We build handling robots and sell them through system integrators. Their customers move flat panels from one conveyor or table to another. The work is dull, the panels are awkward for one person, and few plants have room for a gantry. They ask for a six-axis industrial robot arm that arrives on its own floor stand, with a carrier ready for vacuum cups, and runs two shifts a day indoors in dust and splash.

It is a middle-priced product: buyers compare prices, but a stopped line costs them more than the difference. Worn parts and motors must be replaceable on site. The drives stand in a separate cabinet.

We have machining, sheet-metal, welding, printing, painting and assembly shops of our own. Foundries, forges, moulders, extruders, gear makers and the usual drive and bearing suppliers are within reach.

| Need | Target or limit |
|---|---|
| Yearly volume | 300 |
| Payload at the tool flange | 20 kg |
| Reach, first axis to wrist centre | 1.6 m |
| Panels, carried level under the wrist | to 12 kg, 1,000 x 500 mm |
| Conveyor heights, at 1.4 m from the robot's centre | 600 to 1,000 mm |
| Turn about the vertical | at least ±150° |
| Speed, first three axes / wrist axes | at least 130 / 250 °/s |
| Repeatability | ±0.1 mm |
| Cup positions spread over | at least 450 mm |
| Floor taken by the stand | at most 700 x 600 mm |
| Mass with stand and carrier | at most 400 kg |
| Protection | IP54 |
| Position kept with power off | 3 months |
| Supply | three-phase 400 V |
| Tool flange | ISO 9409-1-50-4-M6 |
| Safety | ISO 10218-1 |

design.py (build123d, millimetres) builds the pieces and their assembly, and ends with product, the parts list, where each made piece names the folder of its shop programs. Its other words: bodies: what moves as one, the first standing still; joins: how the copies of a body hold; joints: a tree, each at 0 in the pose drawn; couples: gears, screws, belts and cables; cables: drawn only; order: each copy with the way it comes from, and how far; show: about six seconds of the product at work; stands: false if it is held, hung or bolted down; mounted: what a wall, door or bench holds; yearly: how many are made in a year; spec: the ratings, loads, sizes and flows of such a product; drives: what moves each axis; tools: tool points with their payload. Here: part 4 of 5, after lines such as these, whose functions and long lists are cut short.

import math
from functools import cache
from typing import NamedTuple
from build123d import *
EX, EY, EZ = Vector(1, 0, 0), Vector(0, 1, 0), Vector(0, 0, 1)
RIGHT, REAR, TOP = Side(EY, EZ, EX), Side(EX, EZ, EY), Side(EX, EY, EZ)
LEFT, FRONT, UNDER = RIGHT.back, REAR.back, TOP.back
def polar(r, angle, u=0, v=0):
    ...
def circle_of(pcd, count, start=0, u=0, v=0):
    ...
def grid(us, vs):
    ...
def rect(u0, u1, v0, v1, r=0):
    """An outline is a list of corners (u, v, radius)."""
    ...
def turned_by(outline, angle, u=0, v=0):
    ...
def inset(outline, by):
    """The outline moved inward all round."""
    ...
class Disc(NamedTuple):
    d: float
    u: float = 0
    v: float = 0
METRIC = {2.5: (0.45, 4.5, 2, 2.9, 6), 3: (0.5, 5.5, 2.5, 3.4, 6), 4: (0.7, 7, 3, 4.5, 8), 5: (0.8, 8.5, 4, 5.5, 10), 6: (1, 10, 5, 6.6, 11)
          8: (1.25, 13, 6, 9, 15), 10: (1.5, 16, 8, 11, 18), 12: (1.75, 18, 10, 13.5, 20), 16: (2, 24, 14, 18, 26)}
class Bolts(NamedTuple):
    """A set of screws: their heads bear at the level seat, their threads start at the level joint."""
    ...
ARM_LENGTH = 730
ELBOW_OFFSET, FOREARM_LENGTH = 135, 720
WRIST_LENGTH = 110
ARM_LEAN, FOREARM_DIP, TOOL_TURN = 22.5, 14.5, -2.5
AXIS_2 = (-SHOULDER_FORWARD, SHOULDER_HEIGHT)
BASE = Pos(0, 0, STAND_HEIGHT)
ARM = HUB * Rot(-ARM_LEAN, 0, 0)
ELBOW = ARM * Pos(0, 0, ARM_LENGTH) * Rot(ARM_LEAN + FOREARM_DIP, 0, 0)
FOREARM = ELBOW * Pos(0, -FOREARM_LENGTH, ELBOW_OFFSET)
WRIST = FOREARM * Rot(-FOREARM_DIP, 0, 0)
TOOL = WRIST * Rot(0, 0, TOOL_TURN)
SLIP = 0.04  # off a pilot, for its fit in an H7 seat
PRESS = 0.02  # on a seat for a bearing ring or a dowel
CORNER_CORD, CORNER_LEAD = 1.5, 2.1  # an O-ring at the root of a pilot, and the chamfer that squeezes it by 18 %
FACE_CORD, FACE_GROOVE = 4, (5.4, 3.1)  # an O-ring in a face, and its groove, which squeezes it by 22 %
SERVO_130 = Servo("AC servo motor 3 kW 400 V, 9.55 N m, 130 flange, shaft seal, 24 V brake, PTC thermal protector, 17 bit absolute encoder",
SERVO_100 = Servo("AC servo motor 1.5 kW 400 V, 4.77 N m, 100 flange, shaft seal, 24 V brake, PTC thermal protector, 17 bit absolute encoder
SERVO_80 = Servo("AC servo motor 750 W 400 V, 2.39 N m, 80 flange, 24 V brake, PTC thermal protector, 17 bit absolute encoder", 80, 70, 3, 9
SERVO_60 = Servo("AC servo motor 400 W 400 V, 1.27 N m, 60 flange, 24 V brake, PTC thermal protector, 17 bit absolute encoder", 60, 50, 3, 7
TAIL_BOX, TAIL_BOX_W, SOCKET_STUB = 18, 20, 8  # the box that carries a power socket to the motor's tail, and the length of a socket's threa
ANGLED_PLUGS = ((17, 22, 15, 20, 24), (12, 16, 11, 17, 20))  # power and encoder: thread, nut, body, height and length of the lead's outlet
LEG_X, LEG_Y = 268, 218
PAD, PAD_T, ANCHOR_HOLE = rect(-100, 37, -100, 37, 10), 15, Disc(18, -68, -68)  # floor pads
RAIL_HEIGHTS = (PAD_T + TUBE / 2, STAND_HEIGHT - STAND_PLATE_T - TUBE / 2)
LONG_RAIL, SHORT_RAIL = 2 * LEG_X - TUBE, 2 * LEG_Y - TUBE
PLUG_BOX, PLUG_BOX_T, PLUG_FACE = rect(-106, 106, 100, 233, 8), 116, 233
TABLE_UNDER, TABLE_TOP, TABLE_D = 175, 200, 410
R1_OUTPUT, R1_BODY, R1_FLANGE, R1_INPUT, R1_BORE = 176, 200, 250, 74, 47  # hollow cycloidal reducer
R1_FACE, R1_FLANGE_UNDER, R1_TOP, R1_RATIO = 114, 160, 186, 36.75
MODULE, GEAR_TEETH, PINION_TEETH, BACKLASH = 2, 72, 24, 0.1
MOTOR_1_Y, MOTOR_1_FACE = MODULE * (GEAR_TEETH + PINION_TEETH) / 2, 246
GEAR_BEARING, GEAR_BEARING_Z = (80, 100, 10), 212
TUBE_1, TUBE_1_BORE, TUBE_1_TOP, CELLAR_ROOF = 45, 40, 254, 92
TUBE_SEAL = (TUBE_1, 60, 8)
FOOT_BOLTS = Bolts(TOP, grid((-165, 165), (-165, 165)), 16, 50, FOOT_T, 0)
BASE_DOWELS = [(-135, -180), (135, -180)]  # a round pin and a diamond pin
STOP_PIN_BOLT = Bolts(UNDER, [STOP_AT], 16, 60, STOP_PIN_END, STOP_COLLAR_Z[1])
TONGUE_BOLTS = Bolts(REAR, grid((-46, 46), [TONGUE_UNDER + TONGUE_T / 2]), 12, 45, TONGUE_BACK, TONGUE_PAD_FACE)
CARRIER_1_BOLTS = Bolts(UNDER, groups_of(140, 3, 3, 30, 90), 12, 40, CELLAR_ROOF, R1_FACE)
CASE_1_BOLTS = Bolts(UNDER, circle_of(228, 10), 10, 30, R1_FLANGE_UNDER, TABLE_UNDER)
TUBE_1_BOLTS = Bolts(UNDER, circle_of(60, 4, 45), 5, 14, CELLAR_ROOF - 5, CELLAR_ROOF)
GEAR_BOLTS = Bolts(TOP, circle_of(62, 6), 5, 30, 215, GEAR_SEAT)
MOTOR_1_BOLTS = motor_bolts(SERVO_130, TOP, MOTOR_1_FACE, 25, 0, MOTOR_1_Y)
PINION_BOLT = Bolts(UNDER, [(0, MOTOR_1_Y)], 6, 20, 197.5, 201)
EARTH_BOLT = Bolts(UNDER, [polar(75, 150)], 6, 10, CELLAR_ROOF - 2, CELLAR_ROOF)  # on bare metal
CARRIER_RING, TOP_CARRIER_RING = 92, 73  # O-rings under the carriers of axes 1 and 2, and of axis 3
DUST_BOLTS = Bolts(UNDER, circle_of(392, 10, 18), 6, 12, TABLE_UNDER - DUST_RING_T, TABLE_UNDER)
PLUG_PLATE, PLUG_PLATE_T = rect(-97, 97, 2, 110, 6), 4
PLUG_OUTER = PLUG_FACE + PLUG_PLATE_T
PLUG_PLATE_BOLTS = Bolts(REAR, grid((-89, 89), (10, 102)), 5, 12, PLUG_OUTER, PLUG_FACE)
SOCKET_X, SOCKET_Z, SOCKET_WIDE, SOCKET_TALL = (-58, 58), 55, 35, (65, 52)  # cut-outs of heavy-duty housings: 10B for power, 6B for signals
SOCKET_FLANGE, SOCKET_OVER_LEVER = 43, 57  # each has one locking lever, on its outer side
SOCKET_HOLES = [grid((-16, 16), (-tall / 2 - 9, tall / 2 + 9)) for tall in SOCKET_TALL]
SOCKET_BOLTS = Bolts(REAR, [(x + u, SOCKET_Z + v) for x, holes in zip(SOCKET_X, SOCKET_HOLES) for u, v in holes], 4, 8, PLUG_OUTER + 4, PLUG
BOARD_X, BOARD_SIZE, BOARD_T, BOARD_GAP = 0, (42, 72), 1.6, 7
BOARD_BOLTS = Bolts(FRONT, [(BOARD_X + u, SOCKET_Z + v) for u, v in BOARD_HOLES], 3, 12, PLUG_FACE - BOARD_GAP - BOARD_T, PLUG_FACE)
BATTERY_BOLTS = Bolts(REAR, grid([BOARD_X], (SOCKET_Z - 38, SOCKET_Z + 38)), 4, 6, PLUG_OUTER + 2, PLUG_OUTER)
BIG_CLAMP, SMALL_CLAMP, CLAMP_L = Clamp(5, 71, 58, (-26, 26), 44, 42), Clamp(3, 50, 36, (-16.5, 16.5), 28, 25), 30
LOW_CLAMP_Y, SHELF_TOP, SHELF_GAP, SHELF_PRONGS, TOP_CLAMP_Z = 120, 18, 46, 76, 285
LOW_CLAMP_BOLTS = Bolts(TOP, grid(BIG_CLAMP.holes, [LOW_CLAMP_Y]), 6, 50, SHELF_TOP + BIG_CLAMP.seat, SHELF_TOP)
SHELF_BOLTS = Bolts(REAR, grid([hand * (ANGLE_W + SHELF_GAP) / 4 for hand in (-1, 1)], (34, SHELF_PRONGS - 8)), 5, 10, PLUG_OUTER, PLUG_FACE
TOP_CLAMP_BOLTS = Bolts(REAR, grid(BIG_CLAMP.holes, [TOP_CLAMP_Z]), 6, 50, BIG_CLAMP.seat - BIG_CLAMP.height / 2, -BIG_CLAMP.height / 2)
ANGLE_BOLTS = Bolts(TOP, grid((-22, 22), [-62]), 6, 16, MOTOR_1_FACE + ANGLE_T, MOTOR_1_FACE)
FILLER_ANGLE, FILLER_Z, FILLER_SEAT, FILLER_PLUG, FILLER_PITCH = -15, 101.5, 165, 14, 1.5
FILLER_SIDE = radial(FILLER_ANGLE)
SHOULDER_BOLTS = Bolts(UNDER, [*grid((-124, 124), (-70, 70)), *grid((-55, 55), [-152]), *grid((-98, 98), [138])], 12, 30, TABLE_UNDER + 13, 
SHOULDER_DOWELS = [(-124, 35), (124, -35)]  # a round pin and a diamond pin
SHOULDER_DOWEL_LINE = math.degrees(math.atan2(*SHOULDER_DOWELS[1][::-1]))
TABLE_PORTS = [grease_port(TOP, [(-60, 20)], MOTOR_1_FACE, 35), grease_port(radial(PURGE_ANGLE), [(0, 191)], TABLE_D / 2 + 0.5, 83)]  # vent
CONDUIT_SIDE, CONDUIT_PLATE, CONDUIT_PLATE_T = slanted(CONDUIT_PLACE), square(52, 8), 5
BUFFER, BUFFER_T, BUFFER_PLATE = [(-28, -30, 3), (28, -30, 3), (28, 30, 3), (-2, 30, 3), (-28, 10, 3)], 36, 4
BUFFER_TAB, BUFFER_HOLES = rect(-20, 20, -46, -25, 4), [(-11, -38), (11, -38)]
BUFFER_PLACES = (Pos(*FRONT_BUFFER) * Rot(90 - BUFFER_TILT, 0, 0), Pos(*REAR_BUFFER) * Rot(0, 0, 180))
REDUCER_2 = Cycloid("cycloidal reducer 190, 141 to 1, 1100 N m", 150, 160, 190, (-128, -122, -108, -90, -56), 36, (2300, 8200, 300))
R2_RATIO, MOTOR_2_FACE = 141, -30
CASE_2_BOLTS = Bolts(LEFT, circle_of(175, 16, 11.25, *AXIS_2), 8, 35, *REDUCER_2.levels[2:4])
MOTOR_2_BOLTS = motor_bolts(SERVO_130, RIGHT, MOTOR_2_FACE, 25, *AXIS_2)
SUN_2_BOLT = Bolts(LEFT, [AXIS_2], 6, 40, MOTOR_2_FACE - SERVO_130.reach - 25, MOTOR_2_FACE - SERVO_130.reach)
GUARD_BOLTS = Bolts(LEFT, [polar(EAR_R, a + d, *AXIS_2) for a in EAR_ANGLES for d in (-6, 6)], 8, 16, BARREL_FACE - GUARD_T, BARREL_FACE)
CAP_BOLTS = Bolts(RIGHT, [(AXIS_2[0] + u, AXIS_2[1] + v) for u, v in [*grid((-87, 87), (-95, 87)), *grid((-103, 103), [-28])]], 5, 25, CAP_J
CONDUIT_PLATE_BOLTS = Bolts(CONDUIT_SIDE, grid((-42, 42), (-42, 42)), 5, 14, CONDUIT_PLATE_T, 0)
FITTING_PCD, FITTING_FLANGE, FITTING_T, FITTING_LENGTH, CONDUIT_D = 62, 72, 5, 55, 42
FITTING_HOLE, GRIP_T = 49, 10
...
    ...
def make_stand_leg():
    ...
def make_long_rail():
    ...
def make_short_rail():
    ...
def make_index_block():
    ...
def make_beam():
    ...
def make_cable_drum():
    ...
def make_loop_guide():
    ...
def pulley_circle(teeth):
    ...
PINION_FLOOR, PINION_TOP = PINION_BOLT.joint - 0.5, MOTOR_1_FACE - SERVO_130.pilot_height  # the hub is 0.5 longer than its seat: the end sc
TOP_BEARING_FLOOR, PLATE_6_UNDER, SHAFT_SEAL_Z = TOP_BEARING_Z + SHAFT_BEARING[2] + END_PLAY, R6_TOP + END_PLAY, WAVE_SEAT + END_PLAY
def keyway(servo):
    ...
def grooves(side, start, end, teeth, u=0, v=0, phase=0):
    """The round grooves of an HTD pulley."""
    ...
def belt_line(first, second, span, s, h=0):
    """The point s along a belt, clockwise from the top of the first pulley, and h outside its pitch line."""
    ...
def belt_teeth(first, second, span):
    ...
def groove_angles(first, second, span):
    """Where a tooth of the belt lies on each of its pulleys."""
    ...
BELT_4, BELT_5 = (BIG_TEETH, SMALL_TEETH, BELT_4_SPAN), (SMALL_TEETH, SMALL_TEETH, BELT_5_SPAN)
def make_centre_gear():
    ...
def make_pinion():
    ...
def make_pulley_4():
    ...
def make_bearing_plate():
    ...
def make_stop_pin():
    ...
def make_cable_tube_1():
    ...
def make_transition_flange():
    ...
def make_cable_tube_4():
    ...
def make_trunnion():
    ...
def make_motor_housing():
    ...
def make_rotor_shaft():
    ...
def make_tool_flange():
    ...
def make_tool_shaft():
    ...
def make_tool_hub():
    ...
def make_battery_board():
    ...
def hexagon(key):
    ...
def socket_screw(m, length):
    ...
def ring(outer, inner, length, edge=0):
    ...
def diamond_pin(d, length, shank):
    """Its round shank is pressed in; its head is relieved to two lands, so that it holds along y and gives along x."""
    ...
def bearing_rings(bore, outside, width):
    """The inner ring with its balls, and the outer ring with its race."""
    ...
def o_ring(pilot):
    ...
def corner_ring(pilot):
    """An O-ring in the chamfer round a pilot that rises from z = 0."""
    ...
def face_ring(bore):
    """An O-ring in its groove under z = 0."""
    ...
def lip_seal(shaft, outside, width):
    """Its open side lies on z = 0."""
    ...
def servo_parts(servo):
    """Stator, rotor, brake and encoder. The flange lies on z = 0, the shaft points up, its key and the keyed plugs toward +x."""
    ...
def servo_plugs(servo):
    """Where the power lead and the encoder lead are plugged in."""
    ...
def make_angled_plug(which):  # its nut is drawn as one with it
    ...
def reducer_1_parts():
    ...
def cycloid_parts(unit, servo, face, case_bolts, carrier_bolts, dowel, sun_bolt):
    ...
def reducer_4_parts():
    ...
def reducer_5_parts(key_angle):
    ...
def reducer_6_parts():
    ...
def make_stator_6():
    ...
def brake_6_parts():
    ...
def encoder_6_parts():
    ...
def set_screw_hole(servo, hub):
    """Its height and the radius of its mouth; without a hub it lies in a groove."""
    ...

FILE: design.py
@cache
def small_pulley(servo, hub=0):
    """Flanged HTD pulley; its end lies on z = 0, the keyway and a groove toward +x, the set screw toward +y."""
    teeth_from, (screw, mouth) = hub + PULLEY_RIM, set_screw_hole(servo, hub)
    with BuildPart() as pulley:
        sleeve(TOP, teeth_from, teeth_from + PULLEY_FACE, pulley_circle(SMALL_TEETH))
        grooves(TOP, teeth_from, teeth_from + PULLEY_FACE, SMALL_TEETH)
        if hub:
            sleeve(TOP, 0, hub, 2 * mouth)
        for z in (hub, teeth_from + PULLEY_FACE):
            sleeve(TOP, z, z + PULLEY_RIM, 42)
        sleeve(TOP, 0, 30, servo.shaft, mode=Mode.SUBTRACT)
        boss(TOP, 0, 30, keyway(servo), mode=Mode.SUBTRACT)
        boss(REAR, 0, mouth + 5, Disc(4, 0, screw), mode=Mode.SUBTRACT)
    return pulley.part


def make_set_screw():
    with BuildPart() as screw:
        sleeve(TOP, -5, 0, 4, edge=0.4)
        boss(TOP, -2, 0, hexagon(2), mode=Mode.SUBTRACT)
    return screw.part


def set_screw_place(servo, hub=0):
    return Location(REAR.plane((servo.shaft - PRESS) / 2 + 5, 0, set_screw_hole(servo, hub)[0]))


def make_belt(first, second, span):
    half = [(u, -BELT_LAND - depth) for u, depth in BELT_TOOTH]
    inside = [(*belt_line(first, second, span, (k + 0.5) * BELT_PITCH + u, h), 0) for k in range(belt_teeth(first, second, span)) for u, h in [(-u, h) for u, h in half[::-1]] + half]
    r1, r2 = (teeth * BELT_PITCH / (2 * math.pi) + BELT_BACK for teeth in (first, second))
    slope = 90 - math.degrees(math.asin((r1 - r2) / span))
    with BuildPart() as belt:
        with BuildLine(Plane.XY.offset(-BELT_W / 2)) as back:
            Line(polar(r1, slope), polar(r2, slope, span))
            ThreePointArc(polar(r2, slope, span), (span + r2, 0), polar(r2, -slope, span))
            Line(polar(r2, -slope, span), polar(r1, -slope))
            ThreePointArc(polar(r1, -slope), (-r1, 0), polar(r1, slope))
        extrude(Face(back.wire(), [rim(TOP, -BELT_W / 2, inside)]), amount=BELT_W, dir=EZ)
    return belt.part


def make_conduit_fitting():
    with BuildPart() as fitting:
        spun(TOP, [(CONDUIT_D / 2 + 0.5, -4), (FITTING_HOLE / 2 - 1, -4), (FITTING_HOLE / 2 - 0.5, 0), (FITTING_FLANGE / 2, 0), (FITTING_FLANGE / 2, FITTING_T, 1), (27, FITTING_T), (27, 28), (25, 44), (26, 45), (26, FITTING_LENGTH, 1), (CONDUIT_D / 2 + 0.5, FITTING_LENGTH)])
        machine(Bolts(TOP, circle_of(FITTING_PCD, 4), 4, 0, FITTING_T, 0).clear())
    return fitting.part


def cable_grip(bore, cables):
    """A slit rubber insert with a hole (u, v, diameter) for each cable."""
    with BuildPart() as grip:
        boss(TOP, 0, GRIP_T, Disc(bore + 0.4), *[Disc(d, u, v) for u, v, d in cables])
    return grip.part


def make_loop_grip():
    with BuildPart() as grip:
        boss(LEFT, -SEAM, 2 * LOOP_X + SEAM, inset(LOOP_GRIP, -0.2))
        for across, d in PIGTAILS:
            boss(REAR, GUIDE[0], GUIDE[1], Disc(d, LOOP_X + across, -LOOP_R), mode=Mode.SUBTRACT)
    return grip.part


def make_harness_clamp(size):  # its two halves are drawn as one
    screws = Bolts(TOP, grid(size.holes, [0]), 6, 0, size.seat, 0)
    with BuildPart() as clamp:
        boss(REAR, -CLAMP_L / 2, CLAMP_L / 2, rect(-size.width / 2, size.width / 2, 0, size.height, 2), Disc(size.bore, 0, size.height / 2))
        machine(screws.sunk(size.height), screws.clear())
    return clamp.part


def make_wrist_plug():  # plug and socket are drawn as one
    with BuildPart() as plug:
        boss(LEFT, -SEAM, -SEAM - WRIST_PLUG_T, rect(*WRIST_PLUG, -8, 8, 2))
        boss(LEFT, -SEAM, WRIST_PLUG_BOLTS.seat, rect(*WRIST_PLUG, 0, 19, 3), *passes(WRIST_PLUG_BOLTS))
    return plug.part


def make_conduit_holder():
    centre = HOLDER_SEAT - CONDUIT_X
    with BuildPart() as holder:
        boss(TOP, 0, centre - 14, rect(-12, 12, -9, 9))
        boss(REAR, -9, 9, Disc(CONDUIT_D + 6, 0, centre))
        boss(REAR, -9, 9, Disc(CONDUIT_D + 0.5, 0, centre), mode=Mode.SUBTRACT)
        boss(TOP, centre, centre + 30, rect(-16, 16, -10, 10), mode=Mode.SUBTRACT)
        screw = Bolts(TOP, [(0, 0)], 5, 0, HOLDER_SEAT - HOLDER_BOLTS.seat, 0)
        machine(screw.sunk(centre), screw.clear())
    return holder.part


def make_buffer():
    with BuildPart() as buffer:
        drafted(TOP, 0, BUFFER_T, BUFFER, 1, 2)
        boss(TOP, 0, BUFFER_PLATE, BUFFER_TAB, *passes(FRONT_BUFFER_BOLTS))
    return buffer.part

def make_elbow_buffer():
    with BuildPart() as buffer:
        boss(LEFT, FITTING_FACE - FITTING_T - 0.5, STOP_3_OUT, turned_by(STOP_3_BLOCK, STOP_3_ANGLE))
        boss(LEFT, STOP_3_FLOOR, STOP_3_OUT + 5, turned_by(STOP_3_FOOT, STOP_3_ANGLE))
        sleeve(LEFT, STOP_3_FLOOR, STOP_3_OUT, STOP_3_D, 0, *STOP_3_AT, mode=Mode.SUBTRACT)
    return buffer.part


def make_stop_screw():
    head, high, key = STOP_3_HEAD
    with BuildPart() as screw:
        turn(Turned(TOP, stepped((STOP_3_BOLT.m, -STOP_3_BOLT.length, -STOP_3_L), (STOP_3_D - SLIP, -STOP_3_L, 0), (head, 0, high))))
        boss(TOP, high / 2, high, hexagon(key), mode=Mode.SUBTRACT)
    return screw.part


def make_screw_plug(m=10, length=8, collar=14, key=5):
    with BuildPart() as plug:
        sleeve(TOP, -length, 1, m, edge=0.5)
        sleeve(TOP, 0, 3, collar, edge=0.3)
        boss(TOP, 3 - key, 3, hexagon(key), mode=Mode.SUBTRACT)
    return plug.part


def make_taper_plug(m=10, length=8, key=5):  # its thread is drawn straight
    with BuildPart() as plug:
        sleeve(TOP, -length, 0, m, edge=0.5)
        boss(TOP, -length / 2, 0, hexagon(key), mode=Mode.SUBTRACT)
    return plug.part


def make_earth_lug():
    with BuildPart() as lug:
        sleeve(TOP, 0, EARTH_BOLT.joint - EARTH_BOLT.seat, 12, 6.4)
        boss(TOP, 0, 1, rect(5, 12, -2.5, 2.5))
        sleeve(RIGHT, 9, 20, 5, 3.6, 0, 2.6)
    return lug.part


def make_socket(which):  # its lever is drawn shut, toward +x, and as one with it
    wide, tall, half = SOCKET_WIDE / 2, SOCKET_TALL[which] / 2, SOCKET_FLANGE / 2
    with BuildPart() as socket:
        boss(TOP, 12, 26, rect(-5, SOCKET_OVER_LEVER - half, -tall - 5, tall + 5, 3))
        boss(TOP, 12, 26, rect(-10, SOCKET_OVER_LEVER - half - 3, -tall - 3, tall + 3, 1), mode=Mode.SUBTRACT)
        boss(TOP, 0, 4, rect(-half, half, -tall - 15, tall + 15, 4), *[Disc(METRIC[4][3], *p) for p in SOCKET_HOLES[which]])
        boss(TOP, 4, 28, rect(-21, 21, -tall - 3.5, tall + 3.5, 4), rect(-wide, wide, -tall, tall, 2))
        boss(TOP, -PLUG_PLATE_T - 20, 18, rect(1 - wide, wide - 1, 1 - tall, tall - 1, 2))
        boss(TOP, 18, 24, rect(-3, 3, tall - 6, tall - 1))  # the key
    return socket.part


def make_battery_box():
    with BuildPart() as box:
        boss(TOP, 0, 2, rect(-12, 12, -44, 44, 5), *[Disc(METRIC[4][3], 0, v - SOCKET_Z) for _, v in BATTERY_BOLTS.points])
        drafted(TOP, 0, 22, rect(-13, 13, -31, 31, 4), 1, 2)
    return box.part


# ---------------------------------------------------------------- where the copies stand


def seat(side, level, u=0, v=0, angle=0):
    """The place of a part that stands on a side; angle turns it from u toward v."""
    return Location(Plane(side.point(u, v, level), x_dir=side.u * math.cos(math.radians(angle)) + side.v * math.sin(math.radians(angle)), z_dir=side.out))


def plug_place(motor_place, servo, which, angle):
    x, y, z = servo_plugs(servo)[which]
    return motor_place * seat(UNDER, z, x, y, angle)


MOTOR_1 = BASE * seat(UNDER, MOTOR_1_FACE, 0, MOTOR_1_Y, -90)
MOTOR_2 = BASE * seat(LEFT, MOTOR_2_FACE, *AXIS_2, -90)
MOTOR_3 = ELBOW * seat(LEFT, MOTOR_3_FACE)
MOTOR_4 = ELBOW * seat(FRONT, MOTOR_4_FACE, *MOTOR_4_AT, 180)
MOTOR_5 = FOREARM * seat(RIGHT, SEAM, BELT_5_SPAN, 0, 180)
# the power plugs and the encoder plugs of motors 3 and 5, each turned the way its lead leaves
MOTOR_PLUGS = [[plug_place(MOTOR_3, SERVO_100, which, turn_3), plug_place(MOTOR_5, SERVO_60, which, turn_5)] for which, (turn_3, turn_5) in enumerate(((-118, -145), (-110, 180)))]
PINION_TURN = -90 + 180 / PINION_TEETH  # a gap of the pinion faces a tooth of the centre gear
PINION = BASE * Pos(0, MOTOR_1_Y, 0) * Rot(0, 0, PINION_TURN)
ROTOR_1 = BASE * seat(UNDER, MOTOR_1_FACE, 0, MOTOR_1_Y, PINION_TURN)
ROTOR_3 = ELBOW * seat(LEFT, MOTOR_3_FACE, 0, 0, -90)
ROTOR_4_TURN, (INPUT_5_TURN, ROTOR_5_TURN) = groove_angles(*BELT_4)[1] + BELT_4_SLOPE, groove_angles(*BELT_5)
ROTOR_4 = ELBOW * seat(FRONT, MOTOR_4_FACE, *MOTOR_4_AT, ROTOR_4_TURN)
ROTOR_5 = FOREARM * seat(RIGHT, SEAM, BELT_5_SPAN, 0, ROTOR_5_TURN)
MOTOR_PULLEY_4 = ELBOW * seat(FRONT, BELT_4_Y + PULLEY_FACE / 2 + PULLEY_RIM + PULLEY_HUB, *MOTOR_4_AT, ROTOR_4_TURN)
PULLEYS_5 = [FOREARM * seat(RIGHT, PULLEY_5_X, y, 0, angle) for y, angle in ((BELT_5_SPAN, ROTOR_5_TURN), (0, INPUT_5_TURN))]
SET_SCREWS = [MOTOR_PULLEY_4 * set_screw_place(SERVO_80, PULLEY_HUB), *[place * set_screw_place(SERVO_60) for place in PULLEYS_5]]
BELT_5_X = PULLEY_5_X + PULLEY_RIM + PULLEY_FACE / 2
# where each lead lies in a grip, and its diameter: power and signal of motor 1, of motor 2, and so on
BASE_CABLES = [(13, -1, 9), (13, 9, 6), (8, -11, 9), (5, 5, 6), (-3, -12, 8), (5, 13, 6), (-11, -7, 7), (-3, 14, 6), (-14, 2, 7), (-10, 10, 6), (1, -3, 7), (-3, 5, 6)]
TRUNK_CABLES = BASE_CABLES[4:]
ELBOW_CABLES = [(1, -13, 8), (-9, -9, 6), (10, -8, 7), (14, 1, 6), (4, 8, 7), (-5, 11, 6), (0, -1, 7), (-9, 2, 6)]
WRIST_CABLES = [(5, 5, 7), (-5, 5, 6), (5, -5, 7), (-5, -5, 6)]
PIGTAILS = [(-PIGTAIL, PIGTAIL), (0, 3), (PIGTAIL, PIGTAIL)]  # across the ribbon: motor, brake and encoder of drive 6
CORNERS = grid((-LEG_X, LEG_X), (-LEG_Y, LEG_Y))

EARTH_LUG = BASE * seat(UNDER, CELLAR_ROOF, *EARTH_BOLT.points[0], 90)
TAPER_PLUGS = [frame * seat(holes.side, holes.top - holes.side.way, *p)
               for frame, ports in ((BASE, [TABLE_PORTS[0][0], TABLE_PORTS[1][0], CLAMP_THREADS]), (ELBOW, ELBOW_PORT[:1]), (ARM, ARM_PORTS)) for holes in ports for p in holes.points]
SCREW_PLUGS = [BASE * seat(holes.side, holes.top, *holes.points[0]) for holes in (SHOULDER_PORT[0], AIR_WAY[0])]
TOP_HUB_PLACE = ARM * Pos(0, 0, ARM_LENGTH)


def stations(corners):
    """Body, point and heading at the ends of a way and of each bend in it; its corners are (body, point, radius)."""
    heading = [(b[1] - a[1]).normalized() for a, b in zip(corners, corners[1:])]
    found = [(*corners[0][:2], heading[0])]
    for (body, corner, radius), before, after in zip(corners[1:], heading, heading[1:]):
        back = radius * math.tan(math.radians(before.get_angle(after)) / 2)
        bend = [(body, corner - before * back, before), (body, corner + after * back, after)] if back > 2 else [(body, corner, (before + after).normalized())]
        found += [station for station in bend if (station[1] - found[-1][1]).length > 1]
    return found + [(*corners[-1][:2], heading[-1])]


def bundle(frame, across, *corners):
    """Body and cross-section at each station of a bundle that lies untwisted along corners (body, point, radius)."""
    sections = []
    for body, point, heading in stations([(body, Vector(point), radius) for body, point, radius in corners]):
        if sections and (normal := before.cross(heading)).length > 1e-6:
            across = across.rotate(Axis((0, 0, 0), normal), before.get_angle(heading))
        sections.append((body, frame * Location(Plane(point, x_dir=across, z_dir=heading))))
        before = heading
    return sections


def wound(centre, radius, start, sweep, bodies):
    """The corners of a clockwise arc in the plane of the wrist's loop, one for each body."""
    step = sweep / len(bodies)
    return [(body, (LOOP_X, *polar(radius / math.cos(math.radians(step / 2)), start - (k + 0.5) * step, *centre)), radius) for k, body in enumerate(bodies)]


# From its clamp in the base the harness lies in a free loop, rises through axis 1 and is clamped on the turntable:
# 975 mm share the 170 degrees, which is under 180 degrees a metre
LOOP_Z = SHELF_TOP + BIG_CLAMP.height / 2
LOOP = [(0, LOW_CLAMP_Y + CLAMP_L / 2, 0), (0, 58, 45), (140, 58, 75), (140, -142, 100), (-113, -142, 75), (-113, 0, 60), (0, 0, 44)]
HARNESS = bundle(BASE, -EZ, *[("stand", (x, y, LOOP_Z), radius) for x, y, radius in LOOP], ("shoulder", (0, 0, TOP_CLAMP_Z), 0))
TRUNK = bundle(BASE, EX, ("shoulder", (0, 0, TOP_CLAMP_Z), 0), ("shoulder", (0, 0, 360), 40), ("shoulder", CONDUIT_SIDE.point(0, 0, -50), 40), ("shoulder", CONDUIT_SIDE.point(0, 0, 30), 0))
# From their clamp in the forearm the wrist's four leads run 530 mm along axis 4, turn under the hood, and come back over motor 4 to the grip in the elbow:
# 950 mm share the 170 degrees
HOOD_TURN, OVER_MOTOR_4 = 122, (72, 170)
TWIST = bundle(ELBOW, EX, ("forearm", (0, FORE_CLAMP_Y - GRIP_T / 2 - FOREARM_LENGTH, ELBOW_OFFSET), 0), ("elbow", (0, HOOD_TURN, ELBOW_OFFSET), 40), ("elbow", (OVER_MOTOR_4[0], HOOD_TURN, OVER_MOTOR_4[1]), 40),
               ("elbow", (OVER_MOTOR_4[0], -22, OVER_MOTOR_4[1]), 40), ("elbow", (-10, -24, OVER_MOTOR_4[1] - 2), 60), ("elbow", (-72, -50, 154), 0))
CURL_CENTRE, CURL_FROM = polar(LOOP_R - CURL_R, CURL_AT - FOREARM_DIP), CURL_AT - FOREARM_DIP + CURL_SWEEP
LIFT_AT = polar(LIFT_R, CURL_FROM + 90, *polar(CURL_R, CURL_FROM, *CURL_CENTRE))
TRUNNION_GRIP_X, TRUNNION_CABLES = LOOP_X + LIFT_R + 2, [(*polar(across, CURL_FROM - 90, *LIFT_AT), d) for across, d in PIGTAILS]
RIBBON = bundle(FOREARM, Vector(0, *polar(1, CURL_FROM - 90)), ("wrist", (TRUNNION_GRIP_X + GRIP_T, *LIFT_AT), 0), ("wrist", (LOOP_X, *LIFT_AT), LIFT_R),
                *wound(CURL_CENTRE, CURL_R, CURL_FROM, CURL_SWEEP, ["wrist"] * 2), *wound((0, 0), LOOP_R, CURL_AT - FOREARM_DIP, 270 + CURL_AT - FOREARM_DIP, ["wrist", "wrist", "forearm"]),
                *wound((LOOP_TURN, 0), LOOP_R, 90, 180, ["forearm"] * 2), *wound((WRIST_PLUG[0] - 2, -LOOP_R / 2), LOOP_R / 2, -90, 180, ["forearm"] * 2), ("forearm", (LOOP_X, WRIST_PLUG[0], 0), 0))
GRIPS = [HARNESS[0][1] * Pos(0, 0, (CLAMP_L - GRIP_T) / 2), HARNESS[-1][1] * Pos(0, 0, -GRIP_T / 2)]
FORE_GRIP = FOREARM * seat(FRONT, FORE_CLAMP_Y + GRIP_T / 2)

# Screws are of class 12.9. All but the earth screw are set in medium thread locker, which also seals them.
SCREWS = {  # body, frame, set
    "Foot screw": ("stand", BASE, FOOT_BOLTS),
    "Carrier 1 screw": ("stand", BASE, CARRIER_1_BOLTS),
    "Tube 1 screw": ("stand", BASE, TUBE_1_BOLTS),
    "Earth screw": ("stand", BASE, EARTH_BOLT),
    "Tongue screw": ("stand", BASE, TONGUE_BOLTS),
    "Shelf screw": ("stand", BASE, SHELF_BOLTS),
    "Lower clamp screw": ("stand", BASE, LOW_CLAMP_BOLTS),
    "Connector plate screw": ("stand", BASE, PLUG_PLATE_BOLTS),
    "Socket screw": ("stand", BASE, SOCKET_BOLTS),
    "Board screw": ("stand", BASE, BOARD_BOLTS),
    "Battery screw": ("stand", BASE, BATTERY_BOLTS),
    "Case 1 screw": ("shoulder", BASE, CASE_1_BOLTS),
    "Stop pin screw": ("shoulder", BASE, STOP_PIN_BOLT),
    "Centre gear screw": ("input 1", BASE, GEAR_BOLTS),
    "Motor 1 screw": ("shoulder", BASE, MOTOR_1_BOLTS),
    "Pinion screw": ("rotor 1", BASE, PINION_BOLT),
    "Bracket 1 screw": ("shoulder", BASE, ANGLE_BOLTS),
    "Upper clamp screw": ("shoulder", BASE, TOP_CLAMP_BOLTS),
    "Tag 2 screw": ("shoulder", BASE, BARREL_TAG_BOLTS),
    "Dust ring screw": ("shoulder", BASE, DUST_BOLTS),
    "Shoulder screw": ("shoulder", BASE, SHOULDER_BOLTS),
    "Case 2 screw": ("shoulder", BASE, CASE_2_BOLTS),
    "Motor 2 screw": ("shoulder", BASE, MOTOR_2_BOLTS),
    "Input 2 screw": ("rotor 2", BASE, SUN_2_BOLT),
    "Guard screw": ("shoulder", BASE, GUARD_BOLTS),
    "Shoulder cap screw": ("shoulder", BASE, CAP_BOLTS),
    "Conduit plate screw": ("shoulder", BASE, CONDUIT_PLATE_BOLTS),
    "Lower fitting screw": ("shoulder", BASE, LOW_FITTING_BOLTS),
    "Side cover screw": ("shoulder", BASE, SIDE_COVER_BOLTS),
    "Rear cover screw": ("shoulder", BASE, REAR_COVER_BOLTS),
    "Hatch screw": ("shoulder", BASE, HATCH_BOLTS),
    "Front buffer screw": ("shoulder", BASE, FRONT_BUFFER_BOLTS),
    "Rear buffer screw": ("shoulder", BASE, REAR_BUFFER_BOLTS),
    "Carrier 2 screw": ("lower arm", ARM, CARRIER_2_BOLTS),
    "Carrier 3 screw": ("lower arm", TOP_HUB_PLACE, CARRIER_3_BOLTS),
    "Arm cover screw": ("lower arm", ARM, ARM_COVER_BOLTS),
    "Holder screw": ("lower arm", ARM, HOLDER_BOLTS),
    "Zero 2 screw": ("lower arm", ARM, ARM_ZERO_BOLTS),
    "Case 3 screw": ("elbow", ELBOW, CASE_3_BOLTS),
    "Motor 3 screw": ("elbow", ELBOW, MOTOR_3_BOLTS),
    "Input 3 screw": ("rotor 3", ELBOW, SUN_3_BOLT),
    "Elbow cap screw": ("elbow", ELBOW, ELBOW_CAP_BOLTS),
    "Hood screw": ("elbow", ELBOW, HOOD_BOLTS),
    "Upper fitting screw": ("elbow", ELBOW, TOP_FITTING_BOLTS),
    "Top plate screw": ("elbow", ELBOW, TOP_PLATE_BOLTS),
    "Blanking screw": ("elbow", ELBOW, BLANK_BOLTS),
    "Index screw": ("elbow", ELBOW, INDEX_BOLTS),
    "Case 4 screw": ("elbow", ELBOW, CASE_4_BOLTS),
    "Motor 4 screw": ("elbow", ELBOW, MOTOR_4_BOLTS),
    "Plate 4 screw": ("elbow", ELBOW, PLATE_4_BOLTS),
    "Pulley 4 screw": ("input 4", ELBOW, PULLEY_4_BOLTS),
    "Output 4 screw": ("forearm", ELBOW, OUTPUT_4_BOLTS),
    "Tube 4 screw": ("forearm", ELBOW, TUBE_4_BOLTS),
    "Forearm screw": ("forearm", FOREARM, FOREARM_BOLTS),
    "Case 5 screw": ("forearm", FOREARM, CASE_5_BOLTS),
    "Motor 5 screw": ("forearm", FOREARM, MOTOR_5_BOLTS),
    "Plate 5 screw": ("forearm", FOREARM, PLATE_5_BOLTS),
    "Right cover screw": ("forearm", FOREARM, COVER_RIGHT_BOLTS),
    "Left cover screw": ("forearm", FOREARM, COVER_LEFT_BOLTS),
    "Bracket screw": ("forearm", FOREARM, BRACKET_BOLTS),
    "Tag 5 screw": ("forearm", FOREARM, FORK_TAG_BOLTS),
    "Wrist plug screw": ("forearm", FOREARM, WRIST_PLUG_BOLTS),
    "Tag 4 screw": ("forearm", FOREARM, LUG_TAG_BOLTS),
    "Forearm clamp screw": ("forearm", FOREARM, FORE_CLAMP_BOLTS),
    "Guide screw": ("forearm", FOREARM, GUIDE_BOLTS),
    "Drum screw": ("wrist", WRIST, DRUM_BOLTS),
    "Flange zero screw": ("wrist", WRIST, CAN_ZERO_BOLTS),
    "Output 5 screw": ("wrist", WRIST, OUTPUT_5_BOLTS),
    "Trunnion screw": ("wrist", WRIST, TRUNNION_BOLTS),
    "Zero 6 screw": ("wrist", WRIST, WRIST_ZERO_BOLTS[0]),
    "Zero 5 screw": ("wrist", WRIST, WRIST_ZERO_BOLTS[1]),
    "Case 6 screw": ("wrist", WRIST, CASE_6_BOLTS),
    "Brake screw": ("wrist", WRIST, BRAKE_BOLTS),
    "Encoder screw": ("wrist", WRIST, ENCODER_BOLTS),
    "Wave generator screw": ("rotor 6", WRIST, WAVE_BOLT),
    "Output 6 screw": ("tool", TOOL, OUTPUT_6_BOLTS),
    "Tool screw": ("tool", TOOL, TOOL_BOLTS),
    "Tool hub screw": ("tool", TOOL, TOOL_SHAFT_BOLTS),
    "Beam screw": ("tool", TOOL, BEAM_BOLTS),
}


def screws(name):
    _, frame, bolts = SCREWS[name]
    return [frame * seat(bolts.side, bolts.seat, *p) * socket_screw(bolts.m, bolts.length) for p in bolts.points]


if __name__ == "__main__":
    pad, leg, long_rail, short_rail = make_floor_pad(), make_stand_leg(), make_long_rail(), make_short_rail()
    fitting, holder, buffer, zero_tag = make_conduit_fitting(), make_conduit_holder(), make_buffer(), make_zero_tag()
    clamp, base_grip, port_plug = make_harness_clamp(BIG_CLAMP), cable_grip(BIG_CLAMP.bore, BASE_CABLES), make_screw_plug()
    power_plug, encoder_plug = make_angled_plug(0), make_angled_plug(1)
    zero_plate, forearm_cover, set_screw, taper_plug = make_zero_plate(), make_forearm_cover(), make_set_screw(), make_taper_plug()
    motor_ring, carrier_ring = corner_ring(SERVO_130.pilot), face_ring(CARRIER_RING)
    big_motor, motor_3, motor_4, motor_5 = map(servo_parts, (SERVO_130, SERVO_100, SERVO_80, SERVO_60))
    reducer_1, reducer_4, reducer_5, reducer_6 = reducer_1_parts(), reducer_4_parts(), reducer_5_parts(INPUT_5_TURN), reducer_6_parts()
    reducer_2 = cycloid_parts(REDUCER_2, SERVO_130, MOTOR_2_FACE, CASE_2_BOLTS, CARRIER_2_BOLTS, DOWEL_2, SUN_2_BOLT)
    reducer_3 = cycloid_parts(REDUCER_3, SERVO_100, MOTOR_3_FACE, CASE_3_BOLTS, CARRIER_3_BOLTS, DOWEL_3, SUN_3_BOLT)
    thin_bearing, shaft_bearing, brake_6, encoder_6 = bearing_rings(*GEAR_BEARING), bearing_rings(*SHAFT_BEARING), brake_6_parts(), encoder_6_parts()
    thin_places = [BASE * Pos(0, 0, GEAR_BEARING_Z), FOREARM * seat(LEFT, WRIST_BEARING_X)]
    shaft_places = [WRIST * Pos(0, 0, z) for z in (LOW_BEARING_Z, TOP_BEARING_Z)]

    assembly = Compound(children=[
        *[Pos(x, y, 0) * Rot(0, 0, angle) * pad for (x, y), angle in zip(CORNERS, (180, 90, 270, 0))],  # Floor pad
        *[Pos(x, y, PAD_T) * leg for x, y in CORNERS],  # Stand leg
        *[seat(RIGHT, -LONG_RAIL / 2, y, z) * long_rail for z in RAIL_HEIGHTS for y in (-LEG_Y, LEG_Y)],  # Long rail
        *[seat(REAR, -SHORT_RAIL / 2, x, z) * short_rail for z in RAIL_HEIGHTS for x in (-LEG_X, LEG_X)],  # Short rail
        BASE * make_stand_plate(),  # Stand plate-1
        BASE * Pos(*BASE_DOWELS[0], -18) * ring(8, 0, 40, 0.8),  # Base dowel-1
        BASE * Pos(*BASE_DOWELS[1], -18) * diamond_pin(8, 32, 18),  # Base diamond pin-1

        BASE * make_base(),  # Base-1
        BASE * make_connector_plate(),  # Connector plate-1
        BASE * seat(REAR, PLUG_OUTER, SOCKET_X[0], SOCKET_Z, 180) * make_socket(0),  # Power socket-1
        BASE * seat(REAR, PLUG_OUTER, SOCKET_X[1], SOCKET_Z) * make_socket(1),  # Signal socket-1
        BASE * seat(REAR, PLUG_OUTER, BOARD_X, SOCKET_Z) * make_battery_box(),  # Battery box-1
        BASE * seat(FRONT, PLUG_FACE - BOARD_GAP, BOARD_X, SOCKET_Z) * make_battery_board(),  # Battery board-1
        *[BASE * seat(FRONT, PLUG_FACE, *p) * ring(6, 3.2, BOARD_GAP) for p in BOARD_BOLTS.points],  # Board spacer
        EARTH_LUG * make_earth_lug(),  # Earth lug-1
        BASE * make_cable_tube_1(),  # Cable tube 1-1
        BASE * Pos(0, 0, CELLAR_ROOF) * corner_ring(TUBE_1),  # Tube O-ring-1
        *[place * carrier_ring for place in (BASE * Pos(0, 0, R1_FACE), ARM * seat(RIGHT, REDUCER_2.levels[0]))],  # Carrier O-ring
        ARM * seat(RIGHT, REDUCER_3.levels[0], 0, ARM_LENGTH) * face_ring(TOP_CARRIER_RING),  # Carrier 3 O-ring-1
        *[place * motor_ring for place in (MOTOR_1, MOTOR_2)],  # Main motor O-ring
        MOTOR_3 * corner_ring(SERVO_100.pilot),  # Motor 3 O-ring-1
        *[place * base_grip for place in GRIPS],  # Base cable grip
        BASE * Pos(0, LOW_CLAMP_Y, SHELF_TOP) * clamp,  # Harness clamp-1
        BASE * seat(REAR, TOP_CLAMP_BOLTS.joint, 0, TOP_CLAMP_Z) * clamp,  # Harness clamp-2
        BASE * make_clamp_bracket(),  # Clamp bracket-1
        BASE * make_clamp_shelf(),  # Clamp shelf-1
        BASE * seat(FILLER_SIDE, FILLER_SEAT, 0, FILLER_Z) * make_taper_plug(FILLER_PLUG, 10, 7),  # Filler plug-1
        BASE * make_stop_pin(),  # Stop pin-1
        BASE * make_stop_tongue(),  # Stop tongue-1
        BASE * reducer_1[0],  # Reducer 1 case-1
        BASE * reducer_1[1],  # Reducer 1 carrier-1
        BASE * reducer_1[2],  # Reducer 1 input-1
        BASE * Pos(0, 0, TABLE_UNDER + 5.5) * o_ring(R1_BODY),  # Reducer 1 O-ring-1
        BASE * make_centre_gear(),  # Centre gear-1
        *[place * thin_bearing[0] for place in thin_places],  # Thin bearing inner ring
        *[place * thin_bearing[1] for place in thin_places],  # Thin bearing outer ring
        PINION * make_pinion(),  # Pinion-1
        PINION * Pos(0, 0, PINION_BOLT.seat) * ring(28, 6.6, PINION_FLOOR - PINION_BOLT.seat),  # Pinion washer-1
        BASE * make_turntable(),  # Turntable-1
        BASE * Pos(0, 0, MOTOR_1_FACE - TUBE_SEAL[2]) * lip_seal(*TUBE_SEAL),  # Lip seal-1
        BASE * make_dust_ring(),  # Dust ring-1
        BASE * seat(TOP, TABLE_TOP - 12, *SHOULDER_DOWELS[0]) * ring(10, 0, 24, 0.8),  # Shoulder dowel-1
        BASE * seat(TOP, TABLE_TOP - 12, *SHOULDER_DOWELS[1], SHOULDER_DOWEL_LINE) * diamond_pin(10, 24, 12),  # Shoulder diamond pin-1
        *[place * big_motor[0] for place in (MOTOR_1, MOTOR_2)],  # Main motor stator
        *[place * big_motor[1] for place in (ROTOR_1, MOTOR_2)],  # Main motor rotor
        *[place * big_motor[2] for place in (MOTOR_1, MOTOR_2)],  # Main motor brake
        *[place * big_motor[3] for place in (MOTOR_1, MOTOR_2)],  # Main motor encoder
        BASE * make_shoulder(),  # Shoulder-1
        BASE * make_shoulder_cap(),  # Shoulder cap-1
        BASE * make_guard_ring(),  # Guard ring-1
        BASE * make_conduit_plate(),  # Conduit plate-1
        BASE * make_side_cover(),  # Side cover-1
        BASE * make_rear_cover(),  # Rear cover-1
        BASE * make_motor_hatch(),  # Motor hatch-1
        *[BASE * place * buffer for place in BUFFER_PLACES],  # Buffer
        *[place * port_plug for place in SCREW_PLUGS],  # Screw plug
        *[place * taper_plug for place in TAPER_PLUGS],  # Taper plug
        BASE * seat(CONDUIT_SIDE, CONDUIT_PLATE_T) * fitting,  # Conduit fitting-1
        ELBOW * seat(LEFT, FITTING_FACE, *FITTING_AT, FITTING_TURN) * fitting,  # Conduit fitting-2
        TRUNK[-1][1] * Pos(0, 0, CONDUIT_PLATE_T - 30) * cable_grip(CONDUIT_D + 1, TRUNK_CABLES),  # Trunk cable grip-1
        ELBOW * seat(RIGHT, FITTING_FACE - GRIP_T, *FITTING_AT) * cable_grip(CONDUIT_D + 1, ELBOW_CABLES),  # Elbow cable grip-1
        BASE * reducer_2[0],  # Reducer 2 case-1
        ARM * Pos(0, -AXIS_2[0], -AXIS_2[1]) * reducer_2[1],  # Reducer 2 carrier-1
        BASE * reducer_2[2],  # Reducer 2 input-1
        BASE * seat(RIGHT, REDUCER_2.levels[3] + 10, *AXIS_2) * o_ring(REDUCER_2.body),  # Reducer 2 O-ring-1
        ARM * make_lower_arm(),  # Lower arm-1
        ARM * make_arm_cover(),  # Arm cover-1
        ARM * make_load_ring_2(),  # Load ring 2-1
        TOP_HUB_PLACE * make_load_ring_3(),  # Load ring 3-1
        ARM * seat(RIGHT, DOWEL_2.top - 12, *DOWEL_2.points[0], DOWEL_ANGLE) * diamond_pin(DOWEL_2.d, 24, 12),  # Carrier 2 dowel-1
        TOP_HUB_PLACE * seat(RIGHT, DOWEL_3.top - 12, *DOWEL_3.points[0], DOWEL_ANGLE) * diamond_pin(DOWEL_3.d, 24, 12),  # Carrier 3 dowel-1
        *[ARM * seat(LEFT, HOLDER_SEAT, 0, z) * holder for z in HOLDER_Z],  # Conduit holder
        ARM * seat(FRONT, HUB_PAD_FACE, *ARM_ZERO, 90) * zero_plate,  # Zero plate-1
        *[WRIST * seat(FRONT, face, x, z, angle) * zero_plate for x, z, face, angle in WRIST_ZEROS],  # Zero plate
        WRIST * seat(CAN_ZERO_SIDE, CAN_ZERO_FACE, 0, CAN_ZERO_Z) * zero_plate,  # Zero plate-4
        BASE * seat(FRONT, BARREL_TAG_FACE, *BARREL_TAG, -90) * zero_tag,  # Zero tag-1
        FOREARM * seat(TOP, FORK_TAG_FACE, *FORK_TAG, -90) * zero_tag,  # Zero tag-2
        FOREARM * seat(LEFT, LUG_TAG_FACE, *LUG_TAG, -90) * zero_tag,  # Zero tag-3
        ELBOW * reducer_3[0],  # Reducer 3 case-1
        TOP_HUB_PLACE * reducer_3[1],  # Reducer 3 carrier-1
        ELBOW * reducer_3[2],  # Reducer 3 input-1
        ELBOW * seat(RIGHT, REDUCER_3.levels[3] + 10) * o_ring(REDUCER_3.body),  # Reducer 3 O-ring-1
        MOTOR_3 * motor_3[0],  # Motor 3 stator-1
        ROTOR_3 * motor_3[1],  # Motor 3 rotor-1
        MOTOR_3 * motor_3[2],  # Motor 3 brake-1
        MOTOR_3 * motor_3[3],  # Motor 3 encoder-1
        *[place * power_plug for place in MOTOR_PLUGS[0]],  # Power plug
        *[place * encoder_plug for place in MOTOR_PLUGS[1]],  # Encoder plug
        ELBOW * make_elbow(),  # Elbow-1
        ELBOW * make_elbow_cap(),  # Elbow cap-1
        ELBOW * make_elbow_hood(),  # Elbow hood-1
        ELBOW * make_riser(),  # Riser-1
        ELBOW * make_top_plate(),  # Top plate-1
        ELBOW * make_index_block(),  # Index block-1
        ELBOW * make_elbow_buffer(),  # Elbow buffer-1
        ELBOW * seat(LEFT, STOP_3_OUT, *STOP_3_AT) * make_stop_screw(),  # Stop screw-1
        ELBOW * reducer_4[0],  # Reducer 4 housing-1
        ELBOW * reducer_4[1],  # Reducer 4 output-1
        ELBOW * reducer_4[2],  # Reducer 4 input-1
        ELBOW * make_pulley_4(),  # Pulley 4-1
        ELBOW * make_motor_plate_4(),  # Motor plate 4-1
        MOTOR_4 * motor_4[0],  # Motor 4 stator-1
        ROTOR_4 * motor_4[1],  # Motor 4 rotor-1
        MOTOR_4 * motor_4[2],  # Motor 4 brake-1
        MOTOR_4 * motor_4[3],  # Motor 4 encoder-1
        MOTOR_PULLEY_4 * small_pulley(SERVO_80, PULLEY_HUB),  # Motor pulley 4-1
        ELBOW * seat(FRONT, BELT_4_Y, *AXIS_4, BELT_4_SLOPE) * make_belt(*BELT_4),  # Belt 4-1
        ELBOW * make_transition_flange(),  # Transition flange-1
        ELBOW * make_cable_tube_4(),  # Cable tube 4-1
        FOREARM * make_forearm(),  # Forearm-1
        FOREARM * seat(REAR, FOREARM_END - 8, *FOREARM_DOWEL.points[0]) * ring(FOREARM_DOWEL.d, 0, 16, 0.6),  # Forearm dowel-1
        *[FOREARM * seat(FRONT, WASHER_SEAT, *p) * ring(*M8_WASHER) for p in FOREARM_BOLTS.points],  # Forearm washer
        FOREARM * make_wrist_plug(),  # Wrist plug-1
        FOREARM * seat(LEFT, FORE_CLAMP_X, FORE_CLAMP_Y, 0, 90) * make_harness_clamp(SMALL_CLAMP),  # Forearm clamp-1
        FORE_GRIP * cable_grip(SMALL_CLAMP.bore, WRIST_CABLES),  # Forearm cable grip-1
        FOREARM * make_loop_guide(),  # Loop guide-1
        FOREARM * make_loop_grip(),  # Loop cable grip-1
        WRIST * make_cable_drum(),  # Cable drum-1
        FOREARM * seat(RIGHT, TRUNNION_GRIP_X) * cable_grip(TRUNNION_BORE, TRUNNION_CABLES),  # Trunnion cable grip-1
        *[FOREARM * Rot(0, angle, 0) * forearm_cover for angle in (0, 180)],  # Forearm cover
        FOREARM * make_forked_bracket(),  # Forked bracket-1
        FOREARM * make_motor_plate_5(),  # Motor plate 5-1
        MOTOR_5 * motor_5[0],  # Motor 5 stator-1
        ROTOR_5 * motor_5[1],  # Motor 5 rotor-1
        MOTOR_5 * motor_5[2],  # Motor 5 brake-1
        MOTOR_5 * motor_5[3],  # Motor 5 encoder-1
        *[place * small_pulley(SERVO_60) for place in PULLEYS_5],  # Pulley 5
        *[place * set_screw for place in SET_SCREWS],  # Set screw
        FOREARM * seat(RIGHT, BELT_5_X) * make_belt(*BELT_5),  # Belt 5-1
        FOREARM * reducer_5[0],  # Reducer 5 housing-1
        WRIST * reducer_5[1],  # Reducer 5 output-1
        FOREARM * reducer_5[2],  # Reducer 5 input-1
        WRIST * make_wrist_housing(),  # Wrist housing-1
        WRIST * make_load_ring_5(),  # Load ring 5-1
        WRIST * seat(RIGHT, R5_FACE - DOWEL_5.depth, *DOWEL_5.points[0]) * diamond_pin(DOWEL_5.d, DOWEL_5_L, DOWEL_5.depth),  # Output 5 dowel-1
        WRIST * make_trunnion(),  # Trunnion-1
        WRIST * make_motor_housing(),  # Motor housing-1
        WRIST * make_bearing_plate(),  # Bearing plate-1
        WRIST * make_rotor_shaft(),  # Rotor shaft-1
        WRIST * Pos(0, 0, SHAFT_SEAL_Z) * lip_seal(*SHAFT_SEAL),  # Shaft seal-1
        WRIST * Pos(0, 0, R6_SEAT) * corner_ring(R6_BODY),  # Reducer 6 O-ring-1
        WRIST * Pos(0, 0, WAVE_BOLT.seat) * ring(*WAVE_WASHER),  # Wave generator washer-1
        *[place * shaft_bearing[0] for place in shaft_places],  # Shaft bearing inner ring
        *[place * shaft_bearing[1] for place in shaft_places],  # Shaft bearing outer ring
        WRIST * make_stator_6(),  # Motor 6 stator-1
        WRIST * Pos(0, 0, STATOR_Z[0] - 1) * ring(ROTOR, ROTOR_BORE, STATOR_Z[1] - STATOR_Z[0] + 2),  # Motor 6 rotor-1
        WRIST * brake_6[0],  # Brake 6 coil-1
        WRIST * brake_6[1],  # Brake 6 disc-1
        WRIST * encoder_6[0],  # Encoder 6 head-1
        WRIST * encoder_6[1],  # Encoder 6 disc-1
        WRIST * reducer_6[0],  # Reducer 6 housing-1
        TOOL * reducer_6[1],  # Reducer 6 output-1
        WRIST * reducer_6[2],  # Reducer 6 wave generator-1
        TOOL * make_tool_flange(),  # Tool flange-1
        TOOL * Pos(*FLANGE_PIN[0], -WRIST_LENGTH - 6) * ring(6, 0, 14, 0.6),  # Tool dowel-1
        TOOL * make_tool_shaft(),  # Tool shaft-1
        TOOL * Pos(*HUB_DOWELS[0], TOOL_SHAFT_END - 8) * ring(6, 0, 16, 0.6),  # Hub dowel-1
        TOOL * seat(UNDER, TOOL_SHAFT_END + 8, *HUB_DOWELS[1]) * diamond_pin(6, 16, 8),  # Hub diamond pin-1
        TOOL * make_tool_hub(),  # Tool hub-1
        TOOL * make_beam(),  # Beam-1
        *screws("Foot screw"),  # Foot screw
        *screws("Carrier 1 screw"),  # Carrier 1 screw
        *screws("Tube 1 screw"),  # Tube 1 screw
        *screws("Earth screw"),  # Earth screw
        *screws("Tongue screw"),  # Tongue screw
        *screws("Shelf screw"),  # Shelf screw
        *screws("Lower clamp screw"),  # Lower clamp screw
        *screws("Connector plate screw"),  # Connector plate screw
        *screws("Socket screw"),  # Socket screw
        *screws("Board screw"),  # Board screw
        *screws("Battery screw"),  # Battery screw
        *screws("Case 1 screw"),  # Case 1 screw
        *screws("Stop pin screw"),  # Stop pin screw
        *screws("Centre gear screw"),  # Centre gear screw
        *screws("Motor 1 screw"),  # Motor 1 screw
        *screws("Pinion screw"),  # Pinion screw
        *screws("Bracket 1 screw"),  # Bracket 1 screw
        *screws("Upper clamp screw"),  # Upper clamp screw
        *screws("Tag 2 screw"),  # Tag 2 screw
        *screws("Dust ring screw"),  # Dust ring screw
        *screws("Shoulder screw"),  # Shoulder screw
        *screws("Case 2 screw"),  # Case 2 screw
        *screws("Motor 2 screw"),  # Motor 2 screw
        *screws("Input 2 screw"),  # Input 2 screw
        *screws("Guard screw"),  # Guard screw
        *screws("Shoulder cap screw"),  # Shoulder cap screw
        *screws("Conduit plate screw"),  # Conduit plate screw
        *screws("Lower fitting screw"),  # Lower fitting screw
        *screws("Side cover screw"),  # Side cover screw
        *screws("Rear cover screw"),  # Rear cover screw
        *screws("Hatch screw"),  # Hatch screw
        *screws("Front buffer screw"),  # Front buffer screw
        *screws("Rear buffer screw"),  # Rear buffer screw
        *screws("Carrier 2 screw"),  # Carrier 2 screw
        *screws("Carrier 3 screw"),  # Carrier 3 screw
        *screws("Arm cover screw"),  # Arm cover screw
        *screws("Holder screw"),  # Holder screw
        *screws("Zero 2 screw"),  # Zero 2 screw
        *screws("Case 3 screw"),  # Case 3 screw
        *screws("Motor 3 screw"),  # Motor 3 screw
        *screws("Input 3 screw"),  # Input 3 screw
        *screws("Elbow cap screw"),  # Elbow cap screw
        *screws("Hood screw"),  # Hood screw
        *screws("Upper fitting screw"),  # Upper fitting screw
        *screws("Top plate screw"),  # Top plate screw
        *screws("Blanking screw"),  # Blanking screw
        *screws("Index screw"),  # Index screw
        *screws("Case 4 screw"),  # Case 4 screw
        *screws("Motor 4 screw"),  # Motor 4 screw
        *screws("Plate 4 screw"),  # Plate 4 screw
        *screws("Pulley 4 screw"),  # Pulley 4 screw
        *screws("Output 4 screw"),  # Output 4 screw
        *screws("Tube 4 screw"),  # Tube 4 screw
        *screws("Forearm screw"),  # Forearm screw
        *screws("Case 5 screw"),  # Case 5 screw
        *screws("Motor 5 screw"),  # Motor 5 screw
        *screws("Plate 5 screw"),  # Plate 5 screw
        *screws("Right cover screw"),  # Right cover screw
        *screws("Left cover screw"),  # Left cover screw
        *screws("Bracket screw"),  # Bracket screw
        *screws("Tag 5 screw"),  # Tag 5 screw
        *screws("Wrist plug screw"),  # Wrist plug screw
        *screws("Tag 4 screw"),  # Tag 4 screw
        *screws("Forearm clamp screw"),  # Forearm clamp screw
        *screws("Guide screw"),  # Guide screw
        *screws("Drum screw"),  # Drum screw
        *screws("Flange zero screw"),  # Flange zero screw
        *screws("Output 5 screw"),  # Output 5 screw
        *screws("Trunnion screw"),  # Trunnion screw
        *screws("Zero 6 screw"),  # Zero 6 screw
        *screws("Zero 5 screw"),  # Zero 5 screw
        *screws("Case 6 screw"),  # Case 6 screw
        *screws("Brake screw"),  # Brake screw
        *screws("Encoder screw"),  # Encoder screw
        *screws("Wave generator screw"),  # Wave generator screw
        *screws("Output 6 screw"),  # Output 6 screw
        *screws("Tool screw"),  # Tool screw
        *screws("Tool hub screw"),  # Tool hub screw
        *screws("Beam screw"),  # Beam screw
    ])


# ---------------------------------------------------------------- the product

ORANGE, BLACK = "#ee5418 paint", "#161616 paint"


def spot(frame, point):
    return [round(c, 3) for c in (frame * Pos(Vector(point))).position]


def way(frame, direction):
    return [round(c, 5) for c in (frame * Pos(Vector(direction))).position - frame.position]


def copies(name, count):
    return [f"{name}-{k + 1}" for k in range(count)]


def each(*names):
    """Copies by name: all of a set of screws, and the first of any other piece that isn't numbered."""
    return [copy for name in names for copy in (copies(name, len(SCREWS[name][2].points)) if name in SCREWS else [name if name.rpartition("-")[2].isdigit() else f"{name}-1"])]


def threads(*sets):
    return [{"male": False, "d": h.d, "pitch": h.pitch, "from": list(h.side.point(*p, h.top)), "to": list(h.side.point(*p, h.top - h.side.way * h.depth))}
            for h in (bolts.tapped() for bolts in sets) for p in h.points]


def made(name, material, finish):
    return {name: {"folder": name.lower().replace(" ", "_"), "material": material, "finish": finish}}


def bought(what, material, finish, grams, tapped=()):
    return {"bought": what, "material": material, "finish": finish, "grams": grams, **({"threads": tapped} if tapped else {})}


SERVO_PARTS = ("stator", "rotor", "brake", "encoder")


def servo_pieces(name, servo):
    m = 6 if servo.shaft > 14 else 5
    end_thread = [{"male": False, "d": m, "pitch": METRIC[m][0], "from": [0, 0, servo.reach], "to": [0, 0, servo.reach - 19]}]
    sockets = [[{"male": True, "d": plug[0], "pitch": 1, "from": [x, y, z], "to": [x, y, z - SOCKET_STUB]}] * servo.tail_sockets for plug, (x, y, z) in zip(ANGLED_PLUGS, servo_plugs(servo))]
    looks = (("steel", BLACK), ("steel", "bright steel"), ("steel", "dark grey paint"), ("aluminium", "#b02018 paint"))
    return {f"{name} {part}": bought(servo.rating, *look, grams, tapped) for part, look, grams, tapped in zip(SERVO_PARTS, looks, servo.grams, ([], end_thread, *sockets))}


def reducer_pieces(name, parts, what, grams, tapped, finish="grey steel"):
    return {f"{name} {part}": bought(what, "alloy steel", look, g, t) for part, look, g, t in zip(parts, (finish, "bright steel", "bright steel"), grams, tapped)}


def motor(name, number=1):
    return [f"{name} {part}-{number}" for part in SERVO_PARTS]


def fixed_part(name, number=1):
    return [copy for copy in motor(name, number) if "rotor" not in copy]


def pulley_piece(servo, grams, hub=0):
    screw, mouth = set_screw_hole(servo, hub)
    thread = [{"male": False, "d": 4, "pitch": 0.7, "from": [0, mouth, screw], "to": [0, servo.shaft / 2, screw]}]
    return bought(f"timing pulley HTD 5M, {SMALL_TEETH} teeth, {BELT_W} mm belt, bore {servo.shaft}, keyway", "aluminium 6061", "aluminium", grams, thread)


def belt_piece(belt, grams):
    return bought(f"timing belt round-tooth 5 mm, {BELT_W} wide, endless, {belt_teeth(*belt) * BELT_PITCH} long, {belt_teeth(*belt)} teeth", "rubber", "black rubber", grams)


IRON, CAST_ALU, ALU, MILD, STRONG = "ductile iron", "aluminium A356", "aluminium 6061-T6", "mild steel S235", "structural steel S355"
CYCLOID_PARTS, WAVE_PARTS = ("case", "carrier", "input"), ("housing", "output", "input")
THIN_BEARING = "thin section bearing 80 x 100 x 10, radial, sealed, 15 kN"
SMALL_BEARING = "thin section bearing 10 x 19 x 5, radial, sealed, 1.7 kN"
FRAMELESS = "frameless servo motor 50 x 14, bore 26, 48 V, 0.42 N m, 260 W, with thermistor"
BRAKE, ENCODER = "spring-applied brake 0.5 N m, 24 V, bore 6 with flat, 46 x 25", "absolute encoder kit, 17 bit multi-turn, 30 x 13, bore 6"
PLUG_THREAD = [{"male": True, "d": 10, "pitch": 1, "from": [0, 0, 0], "to": [0, 0, -8]}]
SCREW_LOOKS = {name: ORANGE for name in ("Dust ring screw", "Guard screw", "Shoulder cap screw", "Conduit plate screw", "Side cover screw", "Rear cover screw", "Hatch screw", "Carrier 2 screw",
                                         "Carrier 3 screw", "Arm cover screw", "Front buffer screw", "Rear buffer screw", "Elbow cap screw", "Hood screw", "Blanking screw", "Forearm screw", "Right cover screw", "Left cover screw")}
SCREW_LOOKS |= {name: "zinc steel" for name in ("Zero 2 screw", "Zero 5 screw", "Zero 6 screw", "Flange zero screw", "Tag 2 screw", "Tag 4 screw", "Tag 5 screw", "Index screw", "Upper fitting screw", "Earth screw")}

pieces = {}
for entry in (
    *[(name, MILD, BLACK) for name in ("Floor pad", "Stand leg", "Long rail", "Short rail", "Stand plate", "Riser", "Index block")],
    *[(name, IRON, ORANGE) for name in ("Base", "Turntable")],
    *[(name, CAST_ALU, ORANGE) for name in ("Shoulder", "Shoulder cap", "Lower arm", "Elbow", "Elbow cap", "Elbow hood", "Forearm", "Forearm cover", "Wrist housing")],
    *[(name, MILD, ORANGE) for name in ("Connector plate", "Dust ring", "Guard ring", "Conduit plate", "Side cover", "Rear cover", "Motor hatch", "Arm cover")],
    *[(name, MILD, "zinc steel") for name in ("Motor plate 4", "Motor plate 5")],
    *[(name, STRONG, ORANGE) for name in ("Load ring 2", "Load ring 3", "Stop tongue")],
    *[(name, STRONG, "zinc steel") for name in ("Load ring 5", "Clamp bracket", "Clamp shelf")],
    *[(name, "PA12", "white plastic") for name in ("Cable drum", "Loop guide")],
    ("Stop pin", "alloy steel 42CrMo4", "grey steel"), ("Zero tag", "stainless steel 304", "stainless steel"),
    *[(name, "case-hardening steel 16MnCr5", "bright steel") for name in ("Centre gear", "Pinion")],
    *[(name, ALU, "aluminium") for name in ("Pulley 4", "Bearing plate", "Tool shaft", "Tool hub", "Beam")],
    ("Top plate", ALU, "#d9662e paint"), ("Forked bracket", STRONG, "#4a4742 paint"), ("Zero plate", "stainless steel 304", "stainless steel"),
    ("Cable tube 1", "steel C45", "grey steel"), ("Cable tube 4", "acetal (POM)", "white plastic"), ("Transition flange", "steel C45", ORANGE),
    ("Trunnion", "aluminium 7075-T6", "aluminium"), ("Motor housing", ALU, ORANGE), ("Rotor shaft", "alloy steel 42CrMo4", "bright steel"),
    ("Tool flange", "steel C45", ORANGE), ("Battery board", "FR4", "green"),
):
    pieces |= made(*entry)
pieces |= {
    **servo_pieces("Main motor", SERVO_130), **servo_pieces("Motor 3", SERVO_100), **servo_pieces("Motor 4", SERVO_80), **servo_pieces("Motor 5", SERVO_60),
    **reducer_pieces("Reducer 1", CYCLOID_PARTS, "cycloidal reducer 250, hollow, 36.75 to 1, 980 N m", (7200, 11000, 1300), ([], threads(CARRIER_1_BOLTS), threads(GEAR_BOLTS))),
    **reducer_pieces("Reducer 2", CYCLOID_PARTS, REDUCER_2.rating, REDUCER_2.grams,
                     ([], threads(CARRIER_2_BOLTS._replace(points=[(u + AXIS_2[0], v + AXIS_2[1]) for u, v in CARRIER_2_BOLTS.points])), [])),
    **reducer_pieces("Reducer 3", CYCLOID_PARTS, REDUCER_3.rating, REDUCER_3.grams, ([], threads(CARRIER_3_BOLTS), [])),
    **reducer_pieces("Reducer 4", WAVE_PARTS, "strain wave reducer, hollow unit 32 with output pilot, 50 to 1, 76 N m, bore 36", (3060, 900, 400), ([], threads(OUTPUT_4_BOLTS), threads(PULLEY_4_BOLTS))),
    **reducer_pieces("Reducer 5", WAVE_PARTS, "strain wave reducer, cup unit 25 with crossed roller bearing and input shaft, 100 to 1, 67 N m", (950, 560, 290), ([], threads(OUTPUT_5_BOLTS), []), ORANGE),
    **reducer_pieces("Reducer 6", ("housing", "output", "wave generator"), "strain wave reducer, cup unit 20 with crossed roller bearing, 80 to 1, 34 N m", (520, 320, 140),
                     ([], threads(OUTPUT_6_BOLTS), []), ORANGE),
    **{f"Reducer {k} O-ring": bought(f"O-ring {math.floor(pilot - 4.8)} x 3, NBR 70", "rubber NBR", "black rubber", 5) for k, pilot in ((1, R1_BODY), (2, REDUCER_2.body), (3, REDUCER_3.body))},

    **{name: bought(f"O-ring {bore} x {cord}, NBR 70", "rubber NBR", "black rubber", grams) for name, bore, cord, grams in (
        ("Carrier O-ring", CARRIER_RING, FACE_CORD, 5), ("Carrier 3 O-ring", TOP_CARRIER_RING, FACE_CORD, 4), ("Tube O-ring", TUBE_1 - 1, CORNER_CORD, 0.3),
        ("Main motor O-ring", SERVO_130.pilot - 2, CORNER_CORD, 0.8), ("Motor 3 O-ring", SERVO_100.pilot - 1, CORNER_CORD, 0.7), ("Reducer 6 O-ring", R6_BODY - 1, CORNER_CORD, 0.4))},
    "Motor 6 stator": bought(FRAMELESS, "electrical steel", "copper", 110), "Motor 6 rotor": bought(FRAMELESS, "steel", "nickel", 40),
    "Brake 6 coil": bought(BRAKE, "steel", "zinc steel", 200, threads(ENCODER_BOLTS)), "Brake 6 disc": bought(BRAKE, "steel", "dark grey paint", 20),
    "Encoder 6 head": bought(ENCODER, "PBT-GF30", "black plastic", 15), "Encoder 6 disc": bought(ENCODER, "steel", "bright steel", 8),
